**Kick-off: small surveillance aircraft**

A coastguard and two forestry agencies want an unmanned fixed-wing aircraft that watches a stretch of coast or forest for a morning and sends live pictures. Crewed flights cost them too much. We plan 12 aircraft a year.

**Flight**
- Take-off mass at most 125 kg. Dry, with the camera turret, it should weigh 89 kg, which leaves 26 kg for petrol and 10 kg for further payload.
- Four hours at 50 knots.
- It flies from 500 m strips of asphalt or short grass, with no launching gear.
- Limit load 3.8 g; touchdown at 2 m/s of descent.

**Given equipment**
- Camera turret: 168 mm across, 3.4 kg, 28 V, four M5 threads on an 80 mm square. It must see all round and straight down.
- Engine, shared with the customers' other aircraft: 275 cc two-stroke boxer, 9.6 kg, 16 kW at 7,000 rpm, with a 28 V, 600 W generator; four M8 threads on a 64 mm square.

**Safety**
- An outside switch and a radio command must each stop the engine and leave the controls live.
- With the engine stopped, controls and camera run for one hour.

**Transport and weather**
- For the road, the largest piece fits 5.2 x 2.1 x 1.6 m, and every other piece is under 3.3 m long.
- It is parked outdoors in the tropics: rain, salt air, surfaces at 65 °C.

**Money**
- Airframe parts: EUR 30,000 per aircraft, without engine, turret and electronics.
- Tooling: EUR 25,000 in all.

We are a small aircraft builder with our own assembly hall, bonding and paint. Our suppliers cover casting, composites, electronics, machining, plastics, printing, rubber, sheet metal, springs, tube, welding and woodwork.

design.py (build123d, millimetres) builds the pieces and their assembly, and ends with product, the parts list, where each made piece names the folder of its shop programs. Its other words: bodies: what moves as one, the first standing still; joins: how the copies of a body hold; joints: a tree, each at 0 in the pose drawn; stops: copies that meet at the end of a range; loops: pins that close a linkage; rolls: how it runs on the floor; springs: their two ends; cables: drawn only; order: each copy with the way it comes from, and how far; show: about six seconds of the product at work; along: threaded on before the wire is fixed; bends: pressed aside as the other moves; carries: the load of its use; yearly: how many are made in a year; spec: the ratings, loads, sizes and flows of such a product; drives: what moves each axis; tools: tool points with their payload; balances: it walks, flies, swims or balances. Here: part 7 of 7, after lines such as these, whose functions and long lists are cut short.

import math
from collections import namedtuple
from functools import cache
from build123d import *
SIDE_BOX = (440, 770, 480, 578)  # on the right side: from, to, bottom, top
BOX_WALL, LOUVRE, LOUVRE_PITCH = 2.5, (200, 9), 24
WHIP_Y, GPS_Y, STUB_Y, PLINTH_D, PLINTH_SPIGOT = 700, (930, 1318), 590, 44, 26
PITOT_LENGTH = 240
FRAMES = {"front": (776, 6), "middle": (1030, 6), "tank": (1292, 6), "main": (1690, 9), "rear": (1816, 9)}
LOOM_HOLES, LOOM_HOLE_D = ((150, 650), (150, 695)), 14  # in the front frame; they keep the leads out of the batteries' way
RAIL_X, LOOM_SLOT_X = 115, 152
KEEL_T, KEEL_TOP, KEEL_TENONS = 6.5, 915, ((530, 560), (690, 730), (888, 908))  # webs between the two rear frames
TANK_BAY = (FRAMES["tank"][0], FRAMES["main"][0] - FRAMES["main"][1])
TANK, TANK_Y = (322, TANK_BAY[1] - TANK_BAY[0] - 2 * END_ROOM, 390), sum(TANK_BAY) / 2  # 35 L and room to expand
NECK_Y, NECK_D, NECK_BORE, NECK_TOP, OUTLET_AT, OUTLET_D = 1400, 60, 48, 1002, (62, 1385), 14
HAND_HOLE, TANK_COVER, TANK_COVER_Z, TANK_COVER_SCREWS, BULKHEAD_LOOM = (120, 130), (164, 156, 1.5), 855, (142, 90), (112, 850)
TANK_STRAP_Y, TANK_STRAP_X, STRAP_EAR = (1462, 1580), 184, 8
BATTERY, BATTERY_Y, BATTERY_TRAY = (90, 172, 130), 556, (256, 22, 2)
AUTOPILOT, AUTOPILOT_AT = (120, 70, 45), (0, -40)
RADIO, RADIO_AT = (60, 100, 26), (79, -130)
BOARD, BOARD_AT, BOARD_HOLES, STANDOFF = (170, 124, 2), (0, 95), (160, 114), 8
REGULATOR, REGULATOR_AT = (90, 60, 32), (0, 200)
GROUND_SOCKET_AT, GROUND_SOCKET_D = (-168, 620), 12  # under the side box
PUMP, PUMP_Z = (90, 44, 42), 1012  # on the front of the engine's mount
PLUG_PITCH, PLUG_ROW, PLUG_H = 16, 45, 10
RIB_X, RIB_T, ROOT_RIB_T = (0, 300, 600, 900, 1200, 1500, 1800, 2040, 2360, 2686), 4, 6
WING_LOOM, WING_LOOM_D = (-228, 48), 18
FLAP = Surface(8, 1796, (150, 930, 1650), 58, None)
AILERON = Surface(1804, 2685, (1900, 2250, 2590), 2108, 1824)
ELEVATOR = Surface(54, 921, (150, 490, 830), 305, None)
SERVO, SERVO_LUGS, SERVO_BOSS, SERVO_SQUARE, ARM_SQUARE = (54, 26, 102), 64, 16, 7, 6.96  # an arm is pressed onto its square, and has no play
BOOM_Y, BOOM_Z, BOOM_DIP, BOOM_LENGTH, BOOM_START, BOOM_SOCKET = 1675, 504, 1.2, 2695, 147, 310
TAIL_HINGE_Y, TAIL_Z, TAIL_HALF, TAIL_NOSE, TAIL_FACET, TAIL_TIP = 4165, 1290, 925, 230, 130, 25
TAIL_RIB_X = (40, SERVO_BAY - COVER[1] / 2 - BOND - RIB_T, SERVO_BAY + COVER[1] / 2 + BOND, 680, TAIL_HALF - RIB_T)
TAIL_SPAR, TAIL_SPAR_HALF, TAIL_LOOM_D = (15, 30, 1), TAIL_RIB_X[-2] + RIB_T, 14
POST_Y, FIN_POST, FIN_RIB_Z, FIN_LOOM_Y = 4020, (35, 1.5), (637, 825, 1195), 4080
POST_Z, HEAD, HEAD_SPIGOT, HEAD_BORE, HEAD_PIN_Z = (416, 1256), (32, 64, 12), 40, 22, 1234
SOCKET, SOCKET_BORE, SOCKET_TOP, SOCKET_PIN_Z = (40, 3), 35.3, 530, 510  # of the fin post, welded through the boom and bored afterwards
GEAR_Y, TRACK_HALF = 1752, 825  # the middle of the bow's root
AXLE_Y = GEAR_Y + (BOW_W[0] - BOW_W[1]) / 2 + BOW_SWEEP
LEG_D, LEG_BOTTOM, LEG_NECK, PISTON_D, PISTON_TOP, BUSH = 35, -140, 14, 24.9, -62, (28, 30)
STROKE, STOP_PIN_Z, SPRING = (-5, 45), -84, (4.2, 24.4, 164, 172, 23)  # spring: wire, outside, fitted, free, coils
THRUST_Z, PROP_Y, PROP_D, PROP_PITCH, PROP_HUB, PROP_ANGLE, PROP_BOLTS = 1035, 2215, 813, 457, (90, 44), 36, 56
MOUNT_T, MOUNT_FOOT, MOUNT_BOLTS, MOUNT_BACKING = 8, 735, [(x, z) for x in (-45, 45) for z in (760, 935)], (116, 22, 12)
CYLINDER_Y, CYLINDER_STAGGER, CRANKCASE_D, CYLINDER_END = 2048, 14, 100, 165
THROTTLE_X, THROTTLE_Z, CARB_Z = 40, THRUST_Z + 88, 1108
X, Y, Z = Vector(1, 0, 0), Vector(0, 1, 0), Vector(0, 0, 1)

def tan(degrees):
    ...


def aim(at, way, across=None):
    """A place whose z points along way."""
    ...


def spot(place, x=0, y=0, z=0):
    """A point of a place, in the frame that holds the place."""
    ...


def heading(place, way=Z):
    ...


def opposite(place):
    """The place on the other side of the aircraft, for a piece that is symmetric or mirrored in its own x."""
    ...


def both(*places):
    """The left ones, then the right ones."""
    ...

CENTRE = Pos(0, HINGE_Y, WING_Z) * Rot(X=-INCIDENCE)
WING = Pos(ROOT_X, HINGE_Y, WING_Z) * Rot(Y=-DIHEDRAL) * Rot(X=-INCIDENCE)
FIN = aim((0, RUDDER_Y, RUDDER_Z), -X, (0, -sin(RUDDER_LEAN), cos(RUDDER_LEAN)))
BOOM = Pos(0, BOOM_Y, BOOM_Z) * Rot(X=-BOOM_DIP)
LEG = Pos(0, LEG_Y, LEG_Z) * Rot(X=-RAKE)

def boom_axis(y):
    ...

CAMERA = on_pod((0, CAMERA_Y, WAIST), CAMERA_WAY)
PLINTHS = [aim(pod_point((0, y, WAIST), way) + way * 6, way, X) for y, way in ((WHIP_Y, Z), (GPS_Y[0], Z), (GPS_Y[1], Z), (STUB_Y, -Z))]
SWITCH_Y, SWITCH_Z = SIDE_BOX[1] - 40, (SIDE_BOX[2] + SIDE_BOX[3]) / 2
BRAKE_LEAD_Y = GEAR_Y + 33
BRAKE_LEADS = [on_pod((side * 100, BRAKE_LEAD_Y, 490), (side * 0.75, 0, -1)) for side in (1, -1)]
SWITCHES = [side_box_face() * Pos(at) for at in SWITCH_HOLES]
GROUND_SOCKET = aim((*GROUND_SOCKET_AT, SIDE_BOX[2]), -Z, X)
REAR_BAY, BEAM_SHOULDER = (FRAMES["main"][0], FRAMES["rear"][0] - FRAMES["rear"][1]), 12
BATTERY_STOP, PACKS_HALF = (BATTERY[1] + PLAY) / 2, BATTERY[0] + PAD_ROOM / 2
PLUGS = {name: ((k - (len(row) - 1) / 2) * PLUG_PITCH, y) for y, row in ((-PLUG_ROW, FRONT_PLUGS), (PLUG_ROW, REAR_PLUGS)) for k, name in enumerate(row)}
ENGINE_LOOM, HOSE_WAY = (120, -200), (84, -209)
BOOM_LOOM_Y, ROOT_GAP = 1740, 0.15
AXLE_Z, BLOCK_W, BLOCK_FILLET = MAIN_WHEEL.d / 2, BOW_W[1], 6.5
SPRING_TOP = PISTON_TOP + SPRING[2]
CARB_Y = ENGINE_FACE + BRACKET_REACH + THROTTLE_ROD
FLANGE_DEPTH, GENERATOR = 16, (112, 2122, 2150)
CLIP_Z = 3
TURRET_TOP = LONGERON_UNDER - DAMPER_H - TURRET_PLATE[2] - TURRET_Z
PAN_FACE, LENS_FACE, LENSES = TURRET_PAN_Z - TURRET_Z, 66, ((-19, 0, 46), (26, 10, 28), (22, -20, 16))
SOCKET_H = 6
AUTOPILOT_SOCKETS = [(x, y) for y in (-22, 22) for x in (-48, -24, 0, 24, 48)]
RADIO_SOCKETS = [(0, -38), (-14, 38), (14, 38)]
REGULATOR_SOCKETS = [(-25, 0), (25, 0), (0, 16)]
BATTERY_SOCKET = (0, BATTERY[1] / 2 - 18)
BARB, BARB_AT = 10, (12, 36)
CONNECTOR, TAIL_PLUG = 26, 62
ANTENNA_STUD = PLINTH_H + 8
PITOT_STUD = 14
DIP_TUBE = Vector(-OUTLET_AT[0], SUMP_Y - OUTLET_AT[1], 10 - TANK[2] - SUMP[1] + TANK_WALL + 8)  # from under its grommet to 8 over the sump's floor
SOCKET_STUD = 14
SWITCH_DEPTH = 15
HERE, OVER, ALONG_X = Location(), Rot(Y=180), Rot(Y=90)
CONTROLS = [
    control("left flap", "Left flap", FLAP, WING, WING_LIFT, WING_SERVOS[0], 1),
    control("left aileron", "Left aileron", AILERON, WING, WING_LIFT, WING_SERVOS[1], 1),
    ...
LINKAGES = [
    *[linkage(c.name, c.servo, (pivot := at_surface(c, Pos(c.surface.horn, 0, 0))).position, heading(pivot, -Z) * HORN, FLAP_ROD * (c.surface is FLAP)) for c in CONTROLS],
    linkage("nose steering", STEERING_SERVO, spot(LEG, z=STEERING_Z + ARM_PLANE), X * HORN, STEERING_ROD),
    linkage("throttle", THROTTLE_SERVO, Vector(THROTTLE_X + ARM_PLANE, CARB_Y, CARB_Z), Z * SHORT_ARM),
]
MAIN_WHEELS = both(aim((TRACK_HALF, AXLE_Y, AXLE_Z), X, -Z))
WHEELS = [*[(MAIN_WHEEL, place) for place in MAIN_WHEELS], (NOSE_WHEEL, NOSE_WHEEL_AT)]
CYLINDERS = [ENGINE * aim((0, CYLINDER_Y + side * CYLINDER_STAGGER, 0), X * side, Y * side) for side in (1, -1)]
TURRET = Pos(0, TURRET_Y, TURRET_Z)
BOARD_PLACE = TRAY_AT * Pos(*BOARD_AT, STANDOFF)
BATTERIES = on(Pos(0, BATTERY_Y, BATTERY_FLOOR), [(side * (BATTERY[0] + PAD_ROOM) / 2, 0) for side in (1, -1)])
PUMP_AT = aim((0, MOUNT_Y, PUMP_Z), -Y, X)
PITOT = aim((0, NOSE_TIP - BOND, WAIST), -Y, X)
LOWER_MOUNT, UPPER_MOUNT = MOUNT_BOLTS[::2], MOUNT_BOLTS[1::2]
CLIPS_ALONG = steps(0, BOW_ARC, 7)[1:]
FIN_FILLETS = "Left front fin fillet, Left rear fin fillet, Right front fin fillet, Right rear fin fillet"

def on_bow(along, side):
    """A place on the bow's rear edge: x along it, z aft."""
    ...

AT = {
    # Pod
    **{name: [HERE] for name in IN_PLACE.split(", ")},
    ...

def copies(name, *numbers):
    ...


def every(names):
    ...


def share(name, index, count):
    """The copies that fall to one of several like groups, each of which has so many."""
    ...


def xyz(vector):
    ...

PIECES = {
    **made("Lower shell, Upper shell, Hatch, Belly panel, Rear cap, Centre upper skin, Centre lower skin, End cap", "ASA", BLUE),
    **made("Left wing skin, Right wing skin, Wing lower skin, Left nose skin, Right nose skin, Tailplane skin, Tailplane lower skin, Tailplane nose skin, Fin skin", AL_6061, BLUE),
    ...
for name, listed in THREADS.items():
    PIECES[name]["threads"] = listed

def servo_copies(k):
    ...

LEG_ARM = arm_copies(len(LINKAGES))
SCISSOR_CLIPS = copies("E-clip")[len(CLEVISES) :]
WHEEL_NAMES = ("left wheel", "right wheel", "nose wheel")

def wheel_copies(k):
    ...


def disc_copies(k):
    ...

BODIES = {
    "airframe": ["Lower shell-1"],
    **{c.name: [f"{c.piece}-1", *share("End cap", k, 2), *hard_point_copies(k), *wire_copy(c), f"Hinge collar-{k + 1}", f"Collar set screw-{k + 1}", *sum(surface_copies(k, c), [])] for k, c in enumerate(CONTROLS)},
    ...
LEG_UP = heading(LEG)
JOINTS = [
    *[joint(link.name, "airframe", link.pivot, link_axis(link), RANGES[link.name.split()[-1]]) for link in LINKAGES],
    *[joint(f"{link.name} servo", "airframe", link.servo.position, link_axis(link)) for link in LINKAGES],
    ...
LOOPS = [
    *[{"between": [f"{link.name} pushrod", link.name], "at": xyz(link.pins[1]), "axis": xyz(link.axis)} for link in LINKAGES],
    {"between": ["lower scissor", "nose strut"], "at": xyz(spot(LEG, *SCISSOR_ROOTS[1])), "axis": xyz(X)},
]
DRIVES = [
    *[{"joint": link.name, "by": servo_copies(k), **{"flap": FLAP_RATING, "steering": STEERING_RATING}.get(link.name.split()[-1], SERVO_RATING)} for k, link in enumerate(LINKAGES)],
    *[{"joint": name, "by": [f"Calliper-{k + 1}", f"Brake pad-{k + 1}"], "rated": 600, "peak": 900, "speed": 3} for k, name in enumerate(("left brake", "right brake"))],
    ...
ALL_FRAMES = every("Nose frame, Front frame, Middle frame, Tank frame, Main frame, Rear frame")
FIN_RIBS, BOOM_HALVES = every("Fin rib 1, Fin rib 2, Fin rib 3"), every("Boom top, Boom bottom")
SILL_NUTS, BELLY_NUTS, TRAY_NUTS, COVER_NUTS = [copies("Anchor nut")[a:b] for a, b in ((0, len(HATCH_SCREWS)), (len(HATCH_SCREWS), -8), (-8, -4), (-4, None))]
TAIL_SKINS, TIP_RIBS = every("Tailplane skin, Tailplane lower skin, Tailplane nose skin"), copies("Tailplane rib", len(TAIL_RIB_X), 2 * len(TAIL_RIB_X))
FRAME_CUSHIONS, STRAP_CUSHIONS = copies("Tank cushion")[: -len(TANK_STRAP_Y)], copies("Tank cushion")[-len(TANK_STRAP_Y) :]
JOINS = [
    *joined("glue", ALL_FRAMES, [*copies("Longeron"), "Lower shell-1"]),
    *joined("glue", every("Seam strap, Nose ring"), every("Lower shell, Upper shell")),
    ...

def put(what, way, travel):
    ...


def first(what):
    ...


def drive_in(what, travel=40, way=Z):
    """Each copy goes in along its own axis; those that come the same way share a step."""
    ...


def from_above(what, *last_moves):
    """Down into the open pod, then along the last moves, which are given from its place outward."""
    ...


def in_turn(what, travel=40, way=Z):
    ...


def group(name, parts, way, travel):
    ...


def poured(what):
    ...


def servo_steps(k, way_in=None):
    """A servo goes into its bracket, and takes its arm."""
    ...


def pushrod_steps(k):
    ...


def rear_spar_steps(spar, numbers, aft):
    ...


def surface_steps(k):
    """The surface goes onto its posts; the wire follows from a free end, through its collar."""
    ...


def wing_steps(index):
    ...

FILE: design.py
def tail_steps():
    count = len(TAIL_RIB_X)
    tailplane = [first("Tailplane spar-1")]
    tailplane += [put(f"Tailplane rib-{k + 1 + count * (side < 0)}", X * side, TAIL_SPAR_HALF - x + 20) for side in (1, -1) for k, x in enumerate(TAIL_RIB_X[:-1])]
    tailplane += [rear_spar_steps("Tailplane rear spar-1", (4, 5), Y), put(TIP_RIBS, -Y, 20), drive_in(copies("Servo frame", 5, 6), 20, -Z)]
    tailplane += [*[put(skin, way, 60) for skin, way in zip(TAIL_SKINS, (Z, -Z, -Y))], put("Tail saddle-1", -Z, 50)]
    tailplane += [surface_steps(4), surface_steps(5), put("Tailplane tip-1", X, 20), put("Tailplane tip-2", -X, 20)]
    welded = first("Boom bottom-1") + put("Boom top-1", Z, 80) + put("Fin socket-1", Z, 100)
    parts = [[{"group": "welded boom", "steps": welded}], first("@welded boom"), put("Boom spigot-1", heading(BOOM, -Y), BOOM_SOCKET), poured("Boom bond-1"), drive_in(copies("Boom rivet"), 10)]
    parts += [drive_in(["Tail cap-1"]), put("Boom grommet-1", Z, 10), put("Fin post-1", Z, 130), drive_in(["Socket pin-1"], 50, -Z), put("Post plug-1", -Z, 20)]
    parts += [put(rib, Z, POST_Z[1] - z + 20) for rib, z in zip(FIN_RIBS, FIN_RIB_Z)]
    parts += [put("Fin head-1", Z, 60), drive_in(["Head pin-1"], 50), put("Tail connector-1", Z, 20), rear_spar_steps("Fin rear spar-1", (6,), Y), put("Fin servo frame-1", -X, 30)]
    parts += [put("Fin skin-1", heading(FIN, X), 820), *[put(copy, (1 if "Left" in copy else -1, 0, 0.6), 30) for copy in every(FIN_FILLETS)]]
    parts += [surface_steps(6), group("tailplane", tailplane, Z, 60)]
    parts += [put("Saddle cap-1", Z, 20), drive_in(copies("Tail bolt"), 60), put("Tail fairing-1", Z, 70), drive_in(copies("Fairing screw"), 60)]
    return group("boom and tail", parts, heading(BOOM, Y), 320) + poured("Front seat bond-1") + poured("Rear seat bond-1") + put("Spigot grommet-1", Z, 10)


def bearing_steps(kind, number, way):
    return put([f"{kind} bearing {ring}-{number}" for ring in ("inner", "outer")], way, 20)


def wheel_steps(k):
    hub, spacer, tyre, flange = wheel_copies(k)
    out = heading(WHEELS[k][1])
    valve = {"put": [f"Tyre valve-{k + 1}"], "path": [xyz(heading(AT["Tyre valve"][k], -Z) * 6), xyz(out * 35)]}
    parts = [first(hub), [valve], bearing_steps("Wheel", 2 * k + 1, -out), put(spacer, out, 80), bearing_steps("Wheel", 2 * k + 2, out), put(tyre, -out, 90), put(flange, -out, 40)]
    return parts + [drive_in(share("Rim screw", k, 5))] + ([put(disc_copies(k)[0], -out, 20), drive_in(disc_copies(k)[1:], 20)] if k < 2 else [])


def main_gear_steps():
    parts = [first("Main bow-1"), put(copies("Cable clip"), Y, 10), put(copies("Rocker strip"), Z, 10)]
    for k, place in enumerate(MAIN_WHEELS):
        out, washers, nuts = heading(place), share("Axle washer", k, 2), share("Axle nut", k, 2)
        parts += [put(f"Axle block-{k + 1}", -Z, 60), drive_in(share("Block bolt", k, 4)), put(f"Main axle-{k + 1}", out, 70), in_turn([washers[0], nuts[0]], 25)]
        parts += [group(WHEEL_NAMES[k] + " with tyre", wheel_steps(k), out, 120), in_turn([washers[1], nuts[1]], 25)]
        parts += [put([f"Calliper-{k + 1}", f"Brake pad-{k + 1}"], Y, 120), drive_in(share("Calliper screw", k, 2))]
    return group("main gear", parts, -Z, 30) + drive_in(copies("Bow washer"), 10) + drive_in(copies("Bow bolt"))


def nose_gear_steps():
    forward, steering = heading(LEG, -Y), len(LINKAGES) - 2
    housing = [first("Steering housing-1"), bearing_steps("Steering", 1, -LEG_UP), put("Steering bearing spacer-1", LEG_UP, 130), bearing_steps("Steering", 2, LEG_UP)]
    wheel = [*wheel_steps(2), put("Nose axle-1", -X, 80), put("Nose axle collar-1", X, 20)]
    leg = [first("Leg tube-1"), put("Leg bush-1", -LEG_UP, 40), put("Leg collar-1", -LEG_UP, 70), drive_in(["Collar screw-1"])]
    piston = [first("Piston-1"), put(every("Strut damper, Strut damper rod"), LEG_UP, 15), put("Leg spring-1", LEG_UP, 190), put("Spring seat-1", LEG_UP, 15)]
    leg += [group("piston with spring and damper", piston, -LEG_UP, 270), drive_in(["Stop pin-1"]), put("Bump ring-1", -LEG_UP, 60), put("Fork crown-1", -LEG_UP, 30), in_turn(every("Piston washer, Piston screw"), 25)]
    leg += [put("Fork leg-1", X, 20), put("Fork leg-2", -X, 20), drive_in(copies("Fork screw"), 25), group("nose wheel with tyre", wheel, -LEG_UP, 130), drive_in(copies("Nose axle screw"), 30)]
    leg += [put("Scissor link-1", forward, 30), put("Scissor link-2", forward, 60), drive_in(copies("Scissor pin"), 25), drive_in(SCISSOR_CLIPS, 12, -Y)]
    inside = group("steering head", housing, LEG_UP, 260) + from_above(copies("Housing backing plate"), -forward * 10) + from_above(copies("Lower housing bolt"), -forward * 35)
    inside += put("Servo bracket-1", LEG_UP, 240) + from_above(copies("Upper housing bolt"), -forward * 95)
    inside += servo_steps(steering, from_above(servo_copies(steering), -LEG_UP * 14, -forward * 40))
    return inside + group("nose leg", leg, -LEG_UP, 200) + in_turn(["Steering spacer-1", *LEG_ARM], 30) + pushrod_steps(steering)


def mount_steps(bolts, k):
    return drive_in(share("Mount washer", k, 2), 10) + drive_in(copies(bolts), 45)


def keel_steps():
    bolts = lambda k: sum((drive_in(share(f"Doubler {name}", k, 4), 30) for name in ("bolt", "washer", "nut")), [])
    main = [first("Main frame-1"), put(every("Nut plate, Front doubler"), -Y, 20), bolts(0)]
    rear = [first("Rear frame-1"), drive_in(copies("Frame sleeve"), 15), put(every("Mount plate, Rear doubler"), Y, 20), bolts(1), drive_in(copies("Mount backing plate"), 20), mount_steps("Mount bolt", 0)]
    parts = [[{"group": "main frame with nut plate", "steps": sum(main, [])}], first("@main frame with nut plate"), put(copies("Gear beam"), Y, 20), put(copies("Keel web"), Y, 20), group("rear frame with mount", rear, Y, 20)]
    parts += [put("Longeron-1", X, 140), put(ALL_FRAMES[:4], -X, 140), put("Longeron-2", -X, 140), put("Seam strap-1", X, 20), put("Seam strap-2", -X, 20)]
    return parts


def bay_steps():
    """The avionics, and the seats of the turret and the tank, go onto the keel before it is closed in."""

    def nuts(*numbers):
        return drive_in(copies("Rail washer", *numbers), 14) + drive_in(copies("Rail nut", *numbers), 14)

    tray = [first("Avionics tray-1"), put(copies("Standoff"), -Z, 15), put(every("Autopilot, Command radio, Video transmitter, Regulator"), Z, 20), drive_in(copies("Tray screw"), 15)]
    tray += [put("Power board-1", Z, 20), put("Fuse cover-1", Z, 40), drive_in(copies("Board screw"), 15)]
    parts = [drive_in(copies("Damper"), 20), nuts(*range(5, 13)), drive_in(TRAY_NUTS, 10), put("Turret plate-1", -Z, 40), drive_in(share("Damper screw", 1, 4), 15)]
    parts += [group("avionics", tray, Z, 140), drive_in(share("Damper screw", 0, 4), 15)]
    straps = [group(f"tank strap {k + 1} with pads", [first(strap), drive_in([*share("Tank pad", k, 2), STRAP_CUSHIONS[k]], 10)], Z, 420) for k, strap in enumerate(copies("Tank strap"))]
    return parts + [drive_in(FRAME_CUSHIONS, 10), drive_in(copies("Bulkhead grommet"), 15), drive_in(COVER_NUTS, 10), *straps, drive_in(copies("Tank strap screw")), nuts(1, 2, 3, 4)]


def tank_steps():
    """The tank goes up into the closed pod, as it does in service; its hose is put on through the tank frame's hand hole."""
    outlet = {"put": ["Tank outlet-1"], "path": [xyz(Z * 10.5), xyz(-DIP_TUBE)]}
    tank = group("tank with fittings", [first("Fuel tank-1"), [outlet], drive_in(["Drain valve-1"], 10)], -Z, NECK_TOP - 380)
    panel = group("belly panel with floor", [first("Belly panel-1"), put("Tank floor-1", Z, 80)], -Z, 100) + drive_in(copies("Belly washer"), 5) + drive_in(copies("Belly screw"), 15)
    return tank + panel + [{"put": copies(name), "path": [xyz(-Y * 150), xyz(Z * 260)]} for name in ("Tank cover", "Tank cover screw")]


def turret_steps():
    """The turret goes up into the closed pod, as it does in service; its screws are reached through the hatch and the tray's window."""
    return put(every("Turret base, Turret yoke, Turret ball, Infrared window, Daylight window, Rangefinder window"), -Z, 170) + drive_in(copies("Turret screw"), 400)


def battery_steps():
    """The packs go in through the hatch, as they do in service, ahead of the avionics and between the leads."""
    way_in = lambda side: [xyz(move) for move in (Z * 24, Y * 186, -X * side * PACKS_HALF / 2, Z * 330)]
    left = {"group": "battery with pad", "steps": first("Battery-1") + drive_in(["Battery pad-1"], 10)}
    return [left, {"put": ["@battery with pad"], "path": way_in(1)}, {"put": ["Battery-2"], "path": way_in(-1)}, {"put": copies("Battery strap"), "in_place": "threaded"}]


def antenna_steps(k, plinth, antenna):
    return put(plinth, heading(PLINTHS[k]), 20) + drive_in([antenna], 30) + drive_in(share("Antenna nut", k, 1), 15)


def engine_steps():
    engine = every("Crankcase, Crankshaft, Cylinder, Plug cap, Silencer, Carburettor, Throttle lever, Air filter, Ignition box")
    parts = [first("Engine plate-1"), drive_in(copies("Engine isolator"), 10), *[drive_in(copies(name), 65) for name in ("Mount sleeve", "Snubbing washer", "Isolator bolt")]]
    parts += [put("Servo bracket-2", Y, 20), drive_in(copies("Throttle bolt"), 25), drive_in(copies("Throttle nut"), 15), servo_steps(len(LINKAGES) - 1)]
    parts += [put(copies("Engine spacer"), Y, 70), put(engine, Y, 40), drive_in(copies("Engine bolt"), 90), pushrod_steps(len(LINKAGES) - 1)]
    pump = drive_in(["Fuel pump-1"], 20) + drive_in(copies("Pump screw"), 55)
    shield = in_turn(every("Shield spacer, Heat shield"), 10) + drive_in(copies("Shield screw"), 30)
    return pump + shield + group("engine", parts, Y, 60) + drive_in(copies("Mount nut"), 15)


SIDE_BOX_STEPS = [first("Side box-1"), drive_in(every("Ignition switch, Master switch"), 60, -Z), drive_in(copies("Switch nut"), 20), in_turn(every("Ground socket, Socket nut"), 20)]
LOWER_SHELL = [first("Lower shell-1"), put("Nose ring-1", Z, 140), put("Belly sill-1", Z, 200), drive_in(BELLY_NUTS, 10), group("side box with switches", SIDE_BOX_STEPS, -X, 60), drive_in(copies("Brake grommet"), 10), antenna_steps(3, "Belly plinth-1", "Video antenna-1")]
UPPER_SHELL = [first("Upper shell-1"), put("Hatch sill-1", -Z, 380), drive_in(SILL_NUTS, 10), put("Nose blister-1", Z, 40), put("Tank vent-1", -X, 20), antenna_steps(2, "Rear GPS plinth-1", "GPS antenna-2")]
CENTRE_FRAME = [first("Wing joiner-1"), put("Centre rib-1", heading(WING, X), 360), put("Rear carrier-1", -X, 10), put("Centre rib-2", heading(opposite(WING), -X), 360), drive_in(copies("Loom socket"), 15, -Z)]
CENTRE_FRAME += [group("centre rear spar with nuts", [first("Centre rear spar-1"), drive_in(copies("Shield nut"), 15)], heading(CENTRE, Y), 30), put("Centre cap strip-1", heading(CENTRE, Y), 20)]
HATCH_STEPS = [first("Hatch-1"), antenna_steps(0, "Whip plinth-1", "Whip antenna-1"), antenna_steps(1, "Front GPS plinth-1", "GPS antenna-1")]
NOSE_STEPS = [first("Nose cap-1"), drive_in(["Pitot probe-1"], 25), in_turn(every("Pitot washer, Pitot nut"), 20), drive_in(["Nose camera-1"], 50)]

ORDER = [
    *LOWER_SHELL,
    group("keel", keel_steps() + bay_steps(), Z, 340),
    nose_gear_steps(),
    put("Battery tray-1", Z, 20),
    drive_in(copies("Battery tray screw")),
    group("upper pod", UPPER_SHELL, Z, 540),
    put("Neck grommet-1", Z, 20),
    tank_steps(),
    turret_steps(),
    battery_steps(),
    put("Rear cap-1", Y, 90),
    drive_in(copies("Cap blank"), 10),
    put("Boom collar-1", heading(BOOM, Y), 60),
    main_gear_steps(),
    tail_steps(),
    put("Centre lower skin-1", Z, 240),
    group("centre frame", CENTRE_FRAME, Z, 240),
    drive_in(copies("Joiner bolt"), 45),
    mount_steps("Carrier bolt", 1),
    put(copies("Nose block"), Z, 60),
    group("centre top", [first("Centre upper skin-1"), put("Bay frame-1", -Z, 20)], Z, 240),
    poured("Mount seal-1"),
    put("Left root fillet-1", (1, 0, -0.6), 40),
    put("Right root fillet-1", (-1, 0, -0.6), 40),
    drive_in(every("Grommet, Hose grommet"), 10),
    put("Bay cover-1", Z, 10),
    drive_in(copies("Bay screw"), 15),
    engine_steps(),
    in_turn(every("Propeller, Crush plate"), 60),
    drive_in(copies("Propeller bolt"), 70),
    wing_steps(0),
    wing_steps(1),
    put("Fuel cap-1", Z, 30),
    put("Hatch gasket-1", Z, 60),
    group("hatch with antennas", HATCH_STEPS, Z, 60),
    drive_in(copies("Hatch washer"), 5),
    drive_in(copies("Hatch screw"), 15),
    group("nose", NOSE_STEPS, -Y, 60),
    drive_in(copies("Nose cap screw"), 15),
]


# ---- Cables and hoses
# Supply: the generator (28 V, 21 A, through the regulator) and two batteries (25.2 V, 20 A each) feed one 28 V bus on the power board.
# The master switch enables the batteries; with it off, and the engine stopped, the bus is dead.
# Ground power (28 V, 16 A) enters by the socket under the side box; the regulator passes it to the bus and charges the batteries in place.
# The leads of the two antennas on the hatch hang in loops, so that it can be laid beside the pod before they are unplugged.
# Each four-core branch has its own fuse and carries 28 V and the autopilot's RS-485 pair:
# (each branch hangs on the pair by two resistors, so that a short in one leaves the others working)
#   left wing, right wing (3 A each): flap and aileron servo, each with its own driver and output encoder
#   tail (3 A): rudder and left elevator servo; right elevator, steering, throttle (1.5 A each): one servo; brakes (2 A): both callipers
#   turret (1.5 A): pan and tilt motors, encoders and cameras, through its slip ring
#   autopilot (0.4 A, with the nose camera), radio (0.5 A), video (1.1 A), pump (0.6 A)
# The autopilot reads engine speed and head temperature from the ignition box, the fuel's level from the tank outlet, and both pressures of the probe.
# Fuel: pick-up tube in the sump, filter and pump, hose, carburettor; air enters the tank through its cap. It is drawn from the top, so none runs out with the pump off.
# A bonding lead joins the tank's outlet to the engine's mount, where the earth clip goes for refuelling.
# Stop circuit: the ignition (1 A) runs through the outside switch and the board's relay, which the autopilot holds closed; the servos stay powered.


def cable(d, *bends, finish="black rubber"):
    """Straight runs between points, joined by arcs of four diameters' radius."""
    points = [Vector(p) for p in bends]
    ways = [(b - a).normalized() for a, b in zip(points, points[1:])]
    stations = [(points[0], ways[0])]
    for at, before, after in zip(points[1:], ways, ways[1:]):
        short = max(4 * d * tan(before.get_angle(after) / 2), d)
        stations += [(at - before * short, before), (at + after * short, after)]
    return {"d": d, "finish": finish, "through": [["airframe", xyz(at), xyz(way)] for at, way in [*stations, (points[-1], ways[-1])]]}


def lead(place, x, y, z, reach):
    """From a socket straight out."""
    return [spot(place, x, y, z), spot(place, x, y, z + reach)]


def plug(name, height, shift=0):
    at = spot(BOARD_PLACE, PLUGS[name][0] + shift, PLUGS[name][1], BOARD[2] + PLUG_H)
    return [at, Vector(at.X, at.Y, height)]


def socket(name, size, at, reach):
    return lead(AT[name][0], *at, size[2] + SOCKET_H, reach)


def servo_lead(k, shift=0, reach=22):
    return lead(LINKAGES[k].servo * OVER, shift, 0, SERVO[2] + SOCKET_H, reach)


def through_bulkhead(side, slot, rear=OUTLET_AT[1] + 20):
    """Along a place (x, z) in the left (1) or right (-1) grommet of the tank frame."""
    return [Vector(side * BULKHEAD_LOOM[0] + slot[0], y, BULKHEAD_LOOM[1] + slot[1]) for y in (FRAMES["tank"][0] - 55, rear)]


def over_tank(name, slot, lane, shift=0):
    """From a plug through the bulkhead, and along a lane (x, z) between the tank and its straps into the bay behind it."""
    x, z = lane
    way = through_bulkhead(1 if x > 0 else -1, slot)
    return [*plug(name, way[0].Z, shift), *way, (x, TANK_Y + 50, z), (x, FRAMES["main"][0] + 25, z)]


def wing_cables(side):
    wing, (flap, aileron) = both(WING)[side < 0], (0, 1) if side > 0 else (2, 3)
    loom = lambda x: spot(wing, side * x, WING_LOOM[0], WING_LOOM[1] - x / 200)
    root, inboard = lead(AT["Loom socket"][side < 0] * OVER, 0, 0, CONNECTOR, 92)
    return [
        cable(5, *over_tank("left wing" if side > 0 else "right wing", (side * 9, 0), (side * 101, 850)), (inboard.X, root.Y, 875), inboard, root),
        cable(5, loom(CONNECTOR), loom(FLAP.horn + 165), *servo_lead(flap, 2.5 * side, 45)[::-1]),
        cable(4, *servo_lead(flap, -2.5 * side, 70), loom(RIB_X[1] - 18), loom(AILERON.horn + 160), *servo_lead(aileron, 0, 40)[::-1]),
    ]


def elevator_cable(side):
    """With slack enough to lift the tailplane and pull its plug."""
    k, x = 4 + (side < 0), ELEVATOR.horn
    past = lambda x, aft: (side * x, FIN_LOOM_Y + aft, TAIL_Z)
    slack = [past(60, 0), past(100, 45), past(150, -40), past(200, 45), past(240, -35)]
    start = [spot(AT["Tail connector"][0], 2.2 * side, 0, TAIL_PLUG), past(2.2, 0)]
    return cable(4, *start, *slack, past(x - 30, -35), past(x - 8, -46), past(x + 35, -46), past(x + 80, -35), past(x + 165, -35), *servo_lead(k, 0, 45)[::-1])


def boom_run(side, off):
    """Down the rear bay, along the boom, past one side of the fin's socket and up through the two lower ribs."""
    x, beside = side * off, [spot(BOOM, side * 27, y - BOOM_Y, 0) for y in (POST_Y - 90, POST_Y + 15)]
    down = [(x, BOOM_LOOM_Y + 15, 760), (x, BOOM_LOOM_Y + 30, 680), (x, BOOM_LOOM_Y, 610), (x, BOOM_LOOM_Y, BOOM_Z)]
    return [*down, *beside, (x, FIN_LOOM_Y, boom_axis(FIN_LOOM_Y) - 4), (x, FIN_LOOM_Y, SOCKET_TOP + 20), (x, FIN_LOOM_Y - 18, FIN_RIB_Z[0] - 20), (x, FIN_LOOM_Y - 18, FIN_RIB_Z[1] + 40)]


def brake_cable(side):
    hole = BRAKE_LEADS[side < 0]
    bow = [spot(on_bow(along, side), z=CLIP_Z) for along in CLIPS_ALONG]
    end = Vector(side * (TRACK_HALF - 66), AXLE_Y + 46, AXLE_Z + 19)
    start = [*over_tank("brakes", (side * 5, -9), (side * 100, 843), side * 2)[:-1], (side * 100, BRAKE_LEAD_Y, 843), (side * 100, BRAKE_LEAD_Y, 510), spot(hole, z=-20), spot(hole, z=14)]
    return cable(3, *start, bow[0] + Vector(-side * 18, 3, 14), *bow[1:], end + Z * 25, end)


def to_engine(place, lane, shift, rise):
    """From a lane (x, z) over the tank, up the rear bay and out through a grommet of the centre section."""
    (x, z), hole = lane, spot(place, *shift)
    return [(x, hole.Y, z), (x, hole.Y, KEEL_TOP - 8), hole - Z * 26, hole + Z * rise]


def by_wall(side, hole, off=(0, 0)):
    """Aft through a hole in an arm of the front frame."""
    (x, z), y = LOOM_HOLES[hole], FRAMES["front"][0]
    return [(side * x + off[0], y + aft, z + off[1]) for aft in (-35, 25)]


def down_slot(side, y, top, bottom):
    """Through a slot of a longeron."""
    return [(side * LOOM_SLOT_X, y, z) for z in (top, bottom)]


def cables():
    autopilot = lambda k, reach: socket("Autopilot", AUTOPILOT, AUTOPILOT_SOCKETS[k], reach)
    radio = lambda name, k, reach: socket(name, RADIO, RADIO_SOCKETS[k], reach)
    stud = lambda k, reach: lead(PLINTHS[k] * OVER, 0, 0, ANTENNA_STUD, reach)
    barb = lambda side, reach: [spot(PUMP_AT, side * (PUMP[0] / 2 + BARB + more), *BARB_AT) for more in (0, reach)]
    regulator = lambda k, reach: socket("Regulator", REGULATOR, REGULATOR_SOCKETS[k], reach)
    battery = lambda k, x, reach: lead(BATTERIES[k], x, BATTERY_SOCKET[1], BATTERY[2] + SOCKET_H, reach)
    switch = lambda k, x, reach: lead(SWITCHES[k] * OVER, x, 0, BOX_WALL + SWITCH_DEPTH, reach)
    turret = lambda x, reach: lead(TURRET, x, 0, TURRET_TOP + 12, reach)
    gap, box_y, box_z = FRAMES["front"][0] - 18, CYLINDER_Y + 36, THRUST_Z + CRANKCASE_D / 2 + 17
    outlet = lambda x, y, z, reach: lead(AT["Tank outlet"][0], x, y, z, reach)
    connector = lambda x: lead(AT["Tail connector"][0] * OVER, -x, 0, 12, 150)[::-1]
    left, right, bond = *AT["Grommet"], Vector(LOWER_MOUNT[1][0], REAR_BAY[1] - MOUNT_BACKING[2], LOWER_MOUNT[1][1])
    generator = through_bulkhead(-1, (6, 3))
    fuel, air = {"finish": "#d9c24a plastic"}, {"finish": "white plastic"}
    return [
        *[cable(6, *battery(k, 10 * side, 35), (side * 118, 650, 765), *by_wall(side, 1), (side * 110, 1000, 745), *plug(name, 745)[::-1]) for k, side, name in ((0, 1, "left battery"), (1, -1, "right battery"))],
        *[cable(3, *switch(1, 6 * k - 3, 62), *[(side * x, gap - 10, z) for x, z in ((96, SWITCH_Z - 12), (96, 606), (125, 625))], (side * 118, 640, 750), *battery(k, -10 * side, 16)[::-1]) for k, side in ((0, 1), (1, -1))],
        cable(5, *lead(GROUND_SOCKET * OVER, 0, 0, SOCKET_STUD, SWITCH_Z - SIDE_BOX[2] - SOCKET_STUD), (-108, GROUND_SOCKET_AT[1], SWITCH_Z), (-108, 1040, SWITCH_Z), *down_slot(-1, 1190, 700, SWITCH_Z)[::-1], *regulator(2, 47)[::-1]),
        cable(7, *plug("generator", 710), *regulator(0, 56)[::-1]),
        cable(8, *regulator(1, 70), generator[0] - Y * 10, generator[1], (-66, TANK_Y + 50, 848), *to_engine(right, (-66, 848), (-5, 0), 50), (-112, 1890, 980), (-25, 1960, 965), (0, 2136, 936), (0, 2136, THRUST_Z - GENERATOR[0] / 2)),
        cable(4, *plug("autopilot", 700), *autopilot(7, 32)[::-1]),
        cable(4, *plug("radio", 712), *radio("Command radio", 1, 64)[::-1]),
        cable(4, *plug("video", 712), *radio("Video transmitter", 2, 64)[::-1]),
        cable(4, *plug("turret", 724), (-12, 950, 724), *turret(3, 140)[::-1]),
        cable(3, *turret(-3, 100), *radio("Video transmitter", 1, 40)[::-1]),
        cable(4, *plug("steering", 690), *down_slot(1, 950, 690, 535), (90, gap, 520), (0, 470, 458), *servo_lead(len(CONTROLS), 0, 20)[::-1]),
        cable(3, *plug("switch", 684), *down_slot(-1, 950, 684, SWITCH_Z + 12), (-88, gap + 30, SWITCH_Z + 12), (-88, gap - 12, SWITCH_Z + 12), *switch(0, 0, 60)[::-1]),
        cable(3, *radio("Command radio", 0, 150), (75, 1090, 800), (20, 1090, 810), *stud(0, 70)[::-1]),
        cable(3, *radio("Video transmitter", 0, 25), *down_slot(-1, 862, 672, 515), (-60, gap, 503), *stud(3, 50)[::-1]),
        cable(3, *stud(1, 60), (-20, 1190, 870), (20, 1190, 830), *autopilot(3, 160)[::-1]),
        cable(3, *stud(2, 70), *through_bulkhead(1, (-4, 9), GPS_Y[1] + 20)[::-1], *autopilot(8, 125)[::-1]),
        *[cable(3, *lead(PITOT * OVER, x, 0, PITOT_STUD, 200), (-20 - 3 * x, 330, 665), (-45 - 3 * x, 420, 668), (-108, 455, 655 + x), *by_wall(-1, 0, (0, x)), (-120, 960, 730 + x), *autopilot(k, 70 + x)[::-1], **air) for k, x in ((2, 2), (1, -2))],
        cable(3, *lead(CAMERA * OVER, 0, 0, 36, 20), (-45, 330, 665), (-62, 420, 668), (-112, 452, 655), *by_wall(-1, 0, (-3.5, 0)), (-124, 960, 724), *autopilot(0, 58)[::-1]),
        *wing_cables(1),
        *wing_cables(-1),
        cable(5, *over_tank("tail", (0, 0), (56, 848)), *boom_run(1, 2.2), *servo_lead(6, -2.5, 62)[::-1]),
        cable(4, *servo_lead(6, 2.5, 90), *connector(2.2)),
        cable(4, *over_tank("right elevator", (-2, -9), (-54, 846)), *boom_run(-1, 2.6), *connector(-2.2)),
        *map(elevator_cable, (1, -1)),
        *map(brake_cable, (1, -1)),
        cable(3, *over_tank("pump", (6, -6), (-56, 857))[:-1], *to_engine(right, (-56, 857), (6, 3), 24), (-30, 1738, PUMP_Z), *socket("Fuel pump", PUMP, (0, 0), 28)[::-1]),
        cable(4, *over_tank("throttle", (-3, 9), (-76, 860))[:-1], *to_engine(right, (-76, 860), (2, -8), 70), *servo_lead(len(LINKAGES) - 1, 0, 40)[::-1]),
        cable(4, *over_tank("ignition", (4, 8), (76, 860))[:-1], *to_engine(left, (76, 860), (6, 0), 70), (96, 1950, box_z), (62, box_y - 10, box_z), (35, box_y - 10, box_z)),
        cable(3, *autopilot(9, 160), *through_bulkhead(1, (-2, -9)), (68, TANK_Y + 50, 846), *to_engine(left, (68, 846), (-2, -6), 55), (92, 1950, box_z - 8), (62, box_y - 10, box_z - 8), (35, box_y - 10, box_z - 8)),
        cable(3, *autopilot(6, 200), *through_bulkhead(1, (-9, -2), FRAMES["tank"][0] + 25), *outlet(8, 0, 4, 42)[::-1]),
        cable(2, *outlet(-8, 0, 4, 28), (bond.X + 3, bond.Y - 45, 848), bond - Y * 25, bond),
        *[cable(6, (side * 35, box_y + 8, box_z), (side * 110, box_y + 8, box_z + 22), *lead(place * aim((0, 0, CYLINDER_END + 6), Y), 0, 0, 42, 42)[::-1]) for side, place in zip((1, -1), CYLINDERS)],
        cable(6, *outlet(0, 0, 16, 38), (OUTLET_AT[0], TANK_STRAP_Y[1] + 25, 884), (OUTLET_AT[0], TANK_BAY[1] - 15, 856), *to_engine(AT["Hose grommet"][0], (OUTLET_AT[0], 856), (0, 0), 0)[:-1], *barb(1, HOSE_WAY[0] - PUMP[0] / 2 - BARB)[::-1], **fuel),
        cable(6, *barb(-1, 40), (-100, 1900, 1060), (-85, CARB_Y, CARB_Z), (-42, CARB_Y, CARB_Z), **fuel),
    ]


product = {
    "name": "Fixed-wing surveillance UAV",
    "yearly": 12,
    "pieces": PIECES,
    "bodies": BODIES,
    "joins": JOINS,
    "joints": JOINTS,
    "loops": LOOPS,
    "stops": [{"joint": "nose strut", "at": at, "between": ["Stop pin-1", "Leg tube-1"]} for at in STROKE],
    "springs": [{"copy": "Leg spring-1", "from": ["nose strut", xyz(spot(LEG, z=PISTON_TOP))], "to": ["nose steering", xyz(spot(LEG, z=SPRING_TOP))]}],
    "bends": [["Bump ring-1", "Leg tube-1"], ["Bump ring-1", "Leg bush-1"]],
    "rolls": {"along": xyz(-Y), "wheels": [[name, wheel_copies(k)[2]] for k, name in enumerate(WHEEL_NAMES)]},
    "drives": DRIVES,
    # The cameras are the payload, and count in the ball's own mass
    "tools": [{"on": "Turret ball-1", "at": xyz(spot(TURRET, y=LENS_FACE)), "payload_kg": 0}],
    "carries": [{"on": ["Fuel tank-1"], "newtons": 255}],
    "balances": True,
    "cables": cables(),
    "order": sum(ORDER, []),
    "show": [
        {"move": {"left aileron": 20, "right aileron": -20, "left elevator": 20, "right elevator": 20, "rudder": 25, "nose steering": 30, "propeller": 180}, "seconds": 1},
        {"move": {"left aileron": -20, "right aileron": 20, "left elevator": -20, "right elevator": -20, "rudder": -25, "nose steering": -30, "propeller": 540, "turret pan": 90}, "seconds": 1.2},
        {"move": {"left aileron": 0, "right aileron": 0, "left elevator": 0, "right elevator": 0, "rudder": 0, "nose steering": 0, "left flap": 30, "right flap": 30, "throttle": 37, "propeller": 1260, "turret pan": 180}, "seconds": 1.2},
        {"move": {"roll": 1200, "propeller": 4140, "left elevator": -15, "right elevator": -15, "turret tilt": -75}, "seconds": 2.6, "steady": True},
    ],
    # In sheet, plywood and alloy it weighs 95.0 kg, which leaves 4.0 kg beside a full tank and the turret; more payload comes off the fuel
    "spec": {"size": [6340, 4400 + PITOT_LENGTH, None], "grams": 89000, "volts": 28},
}
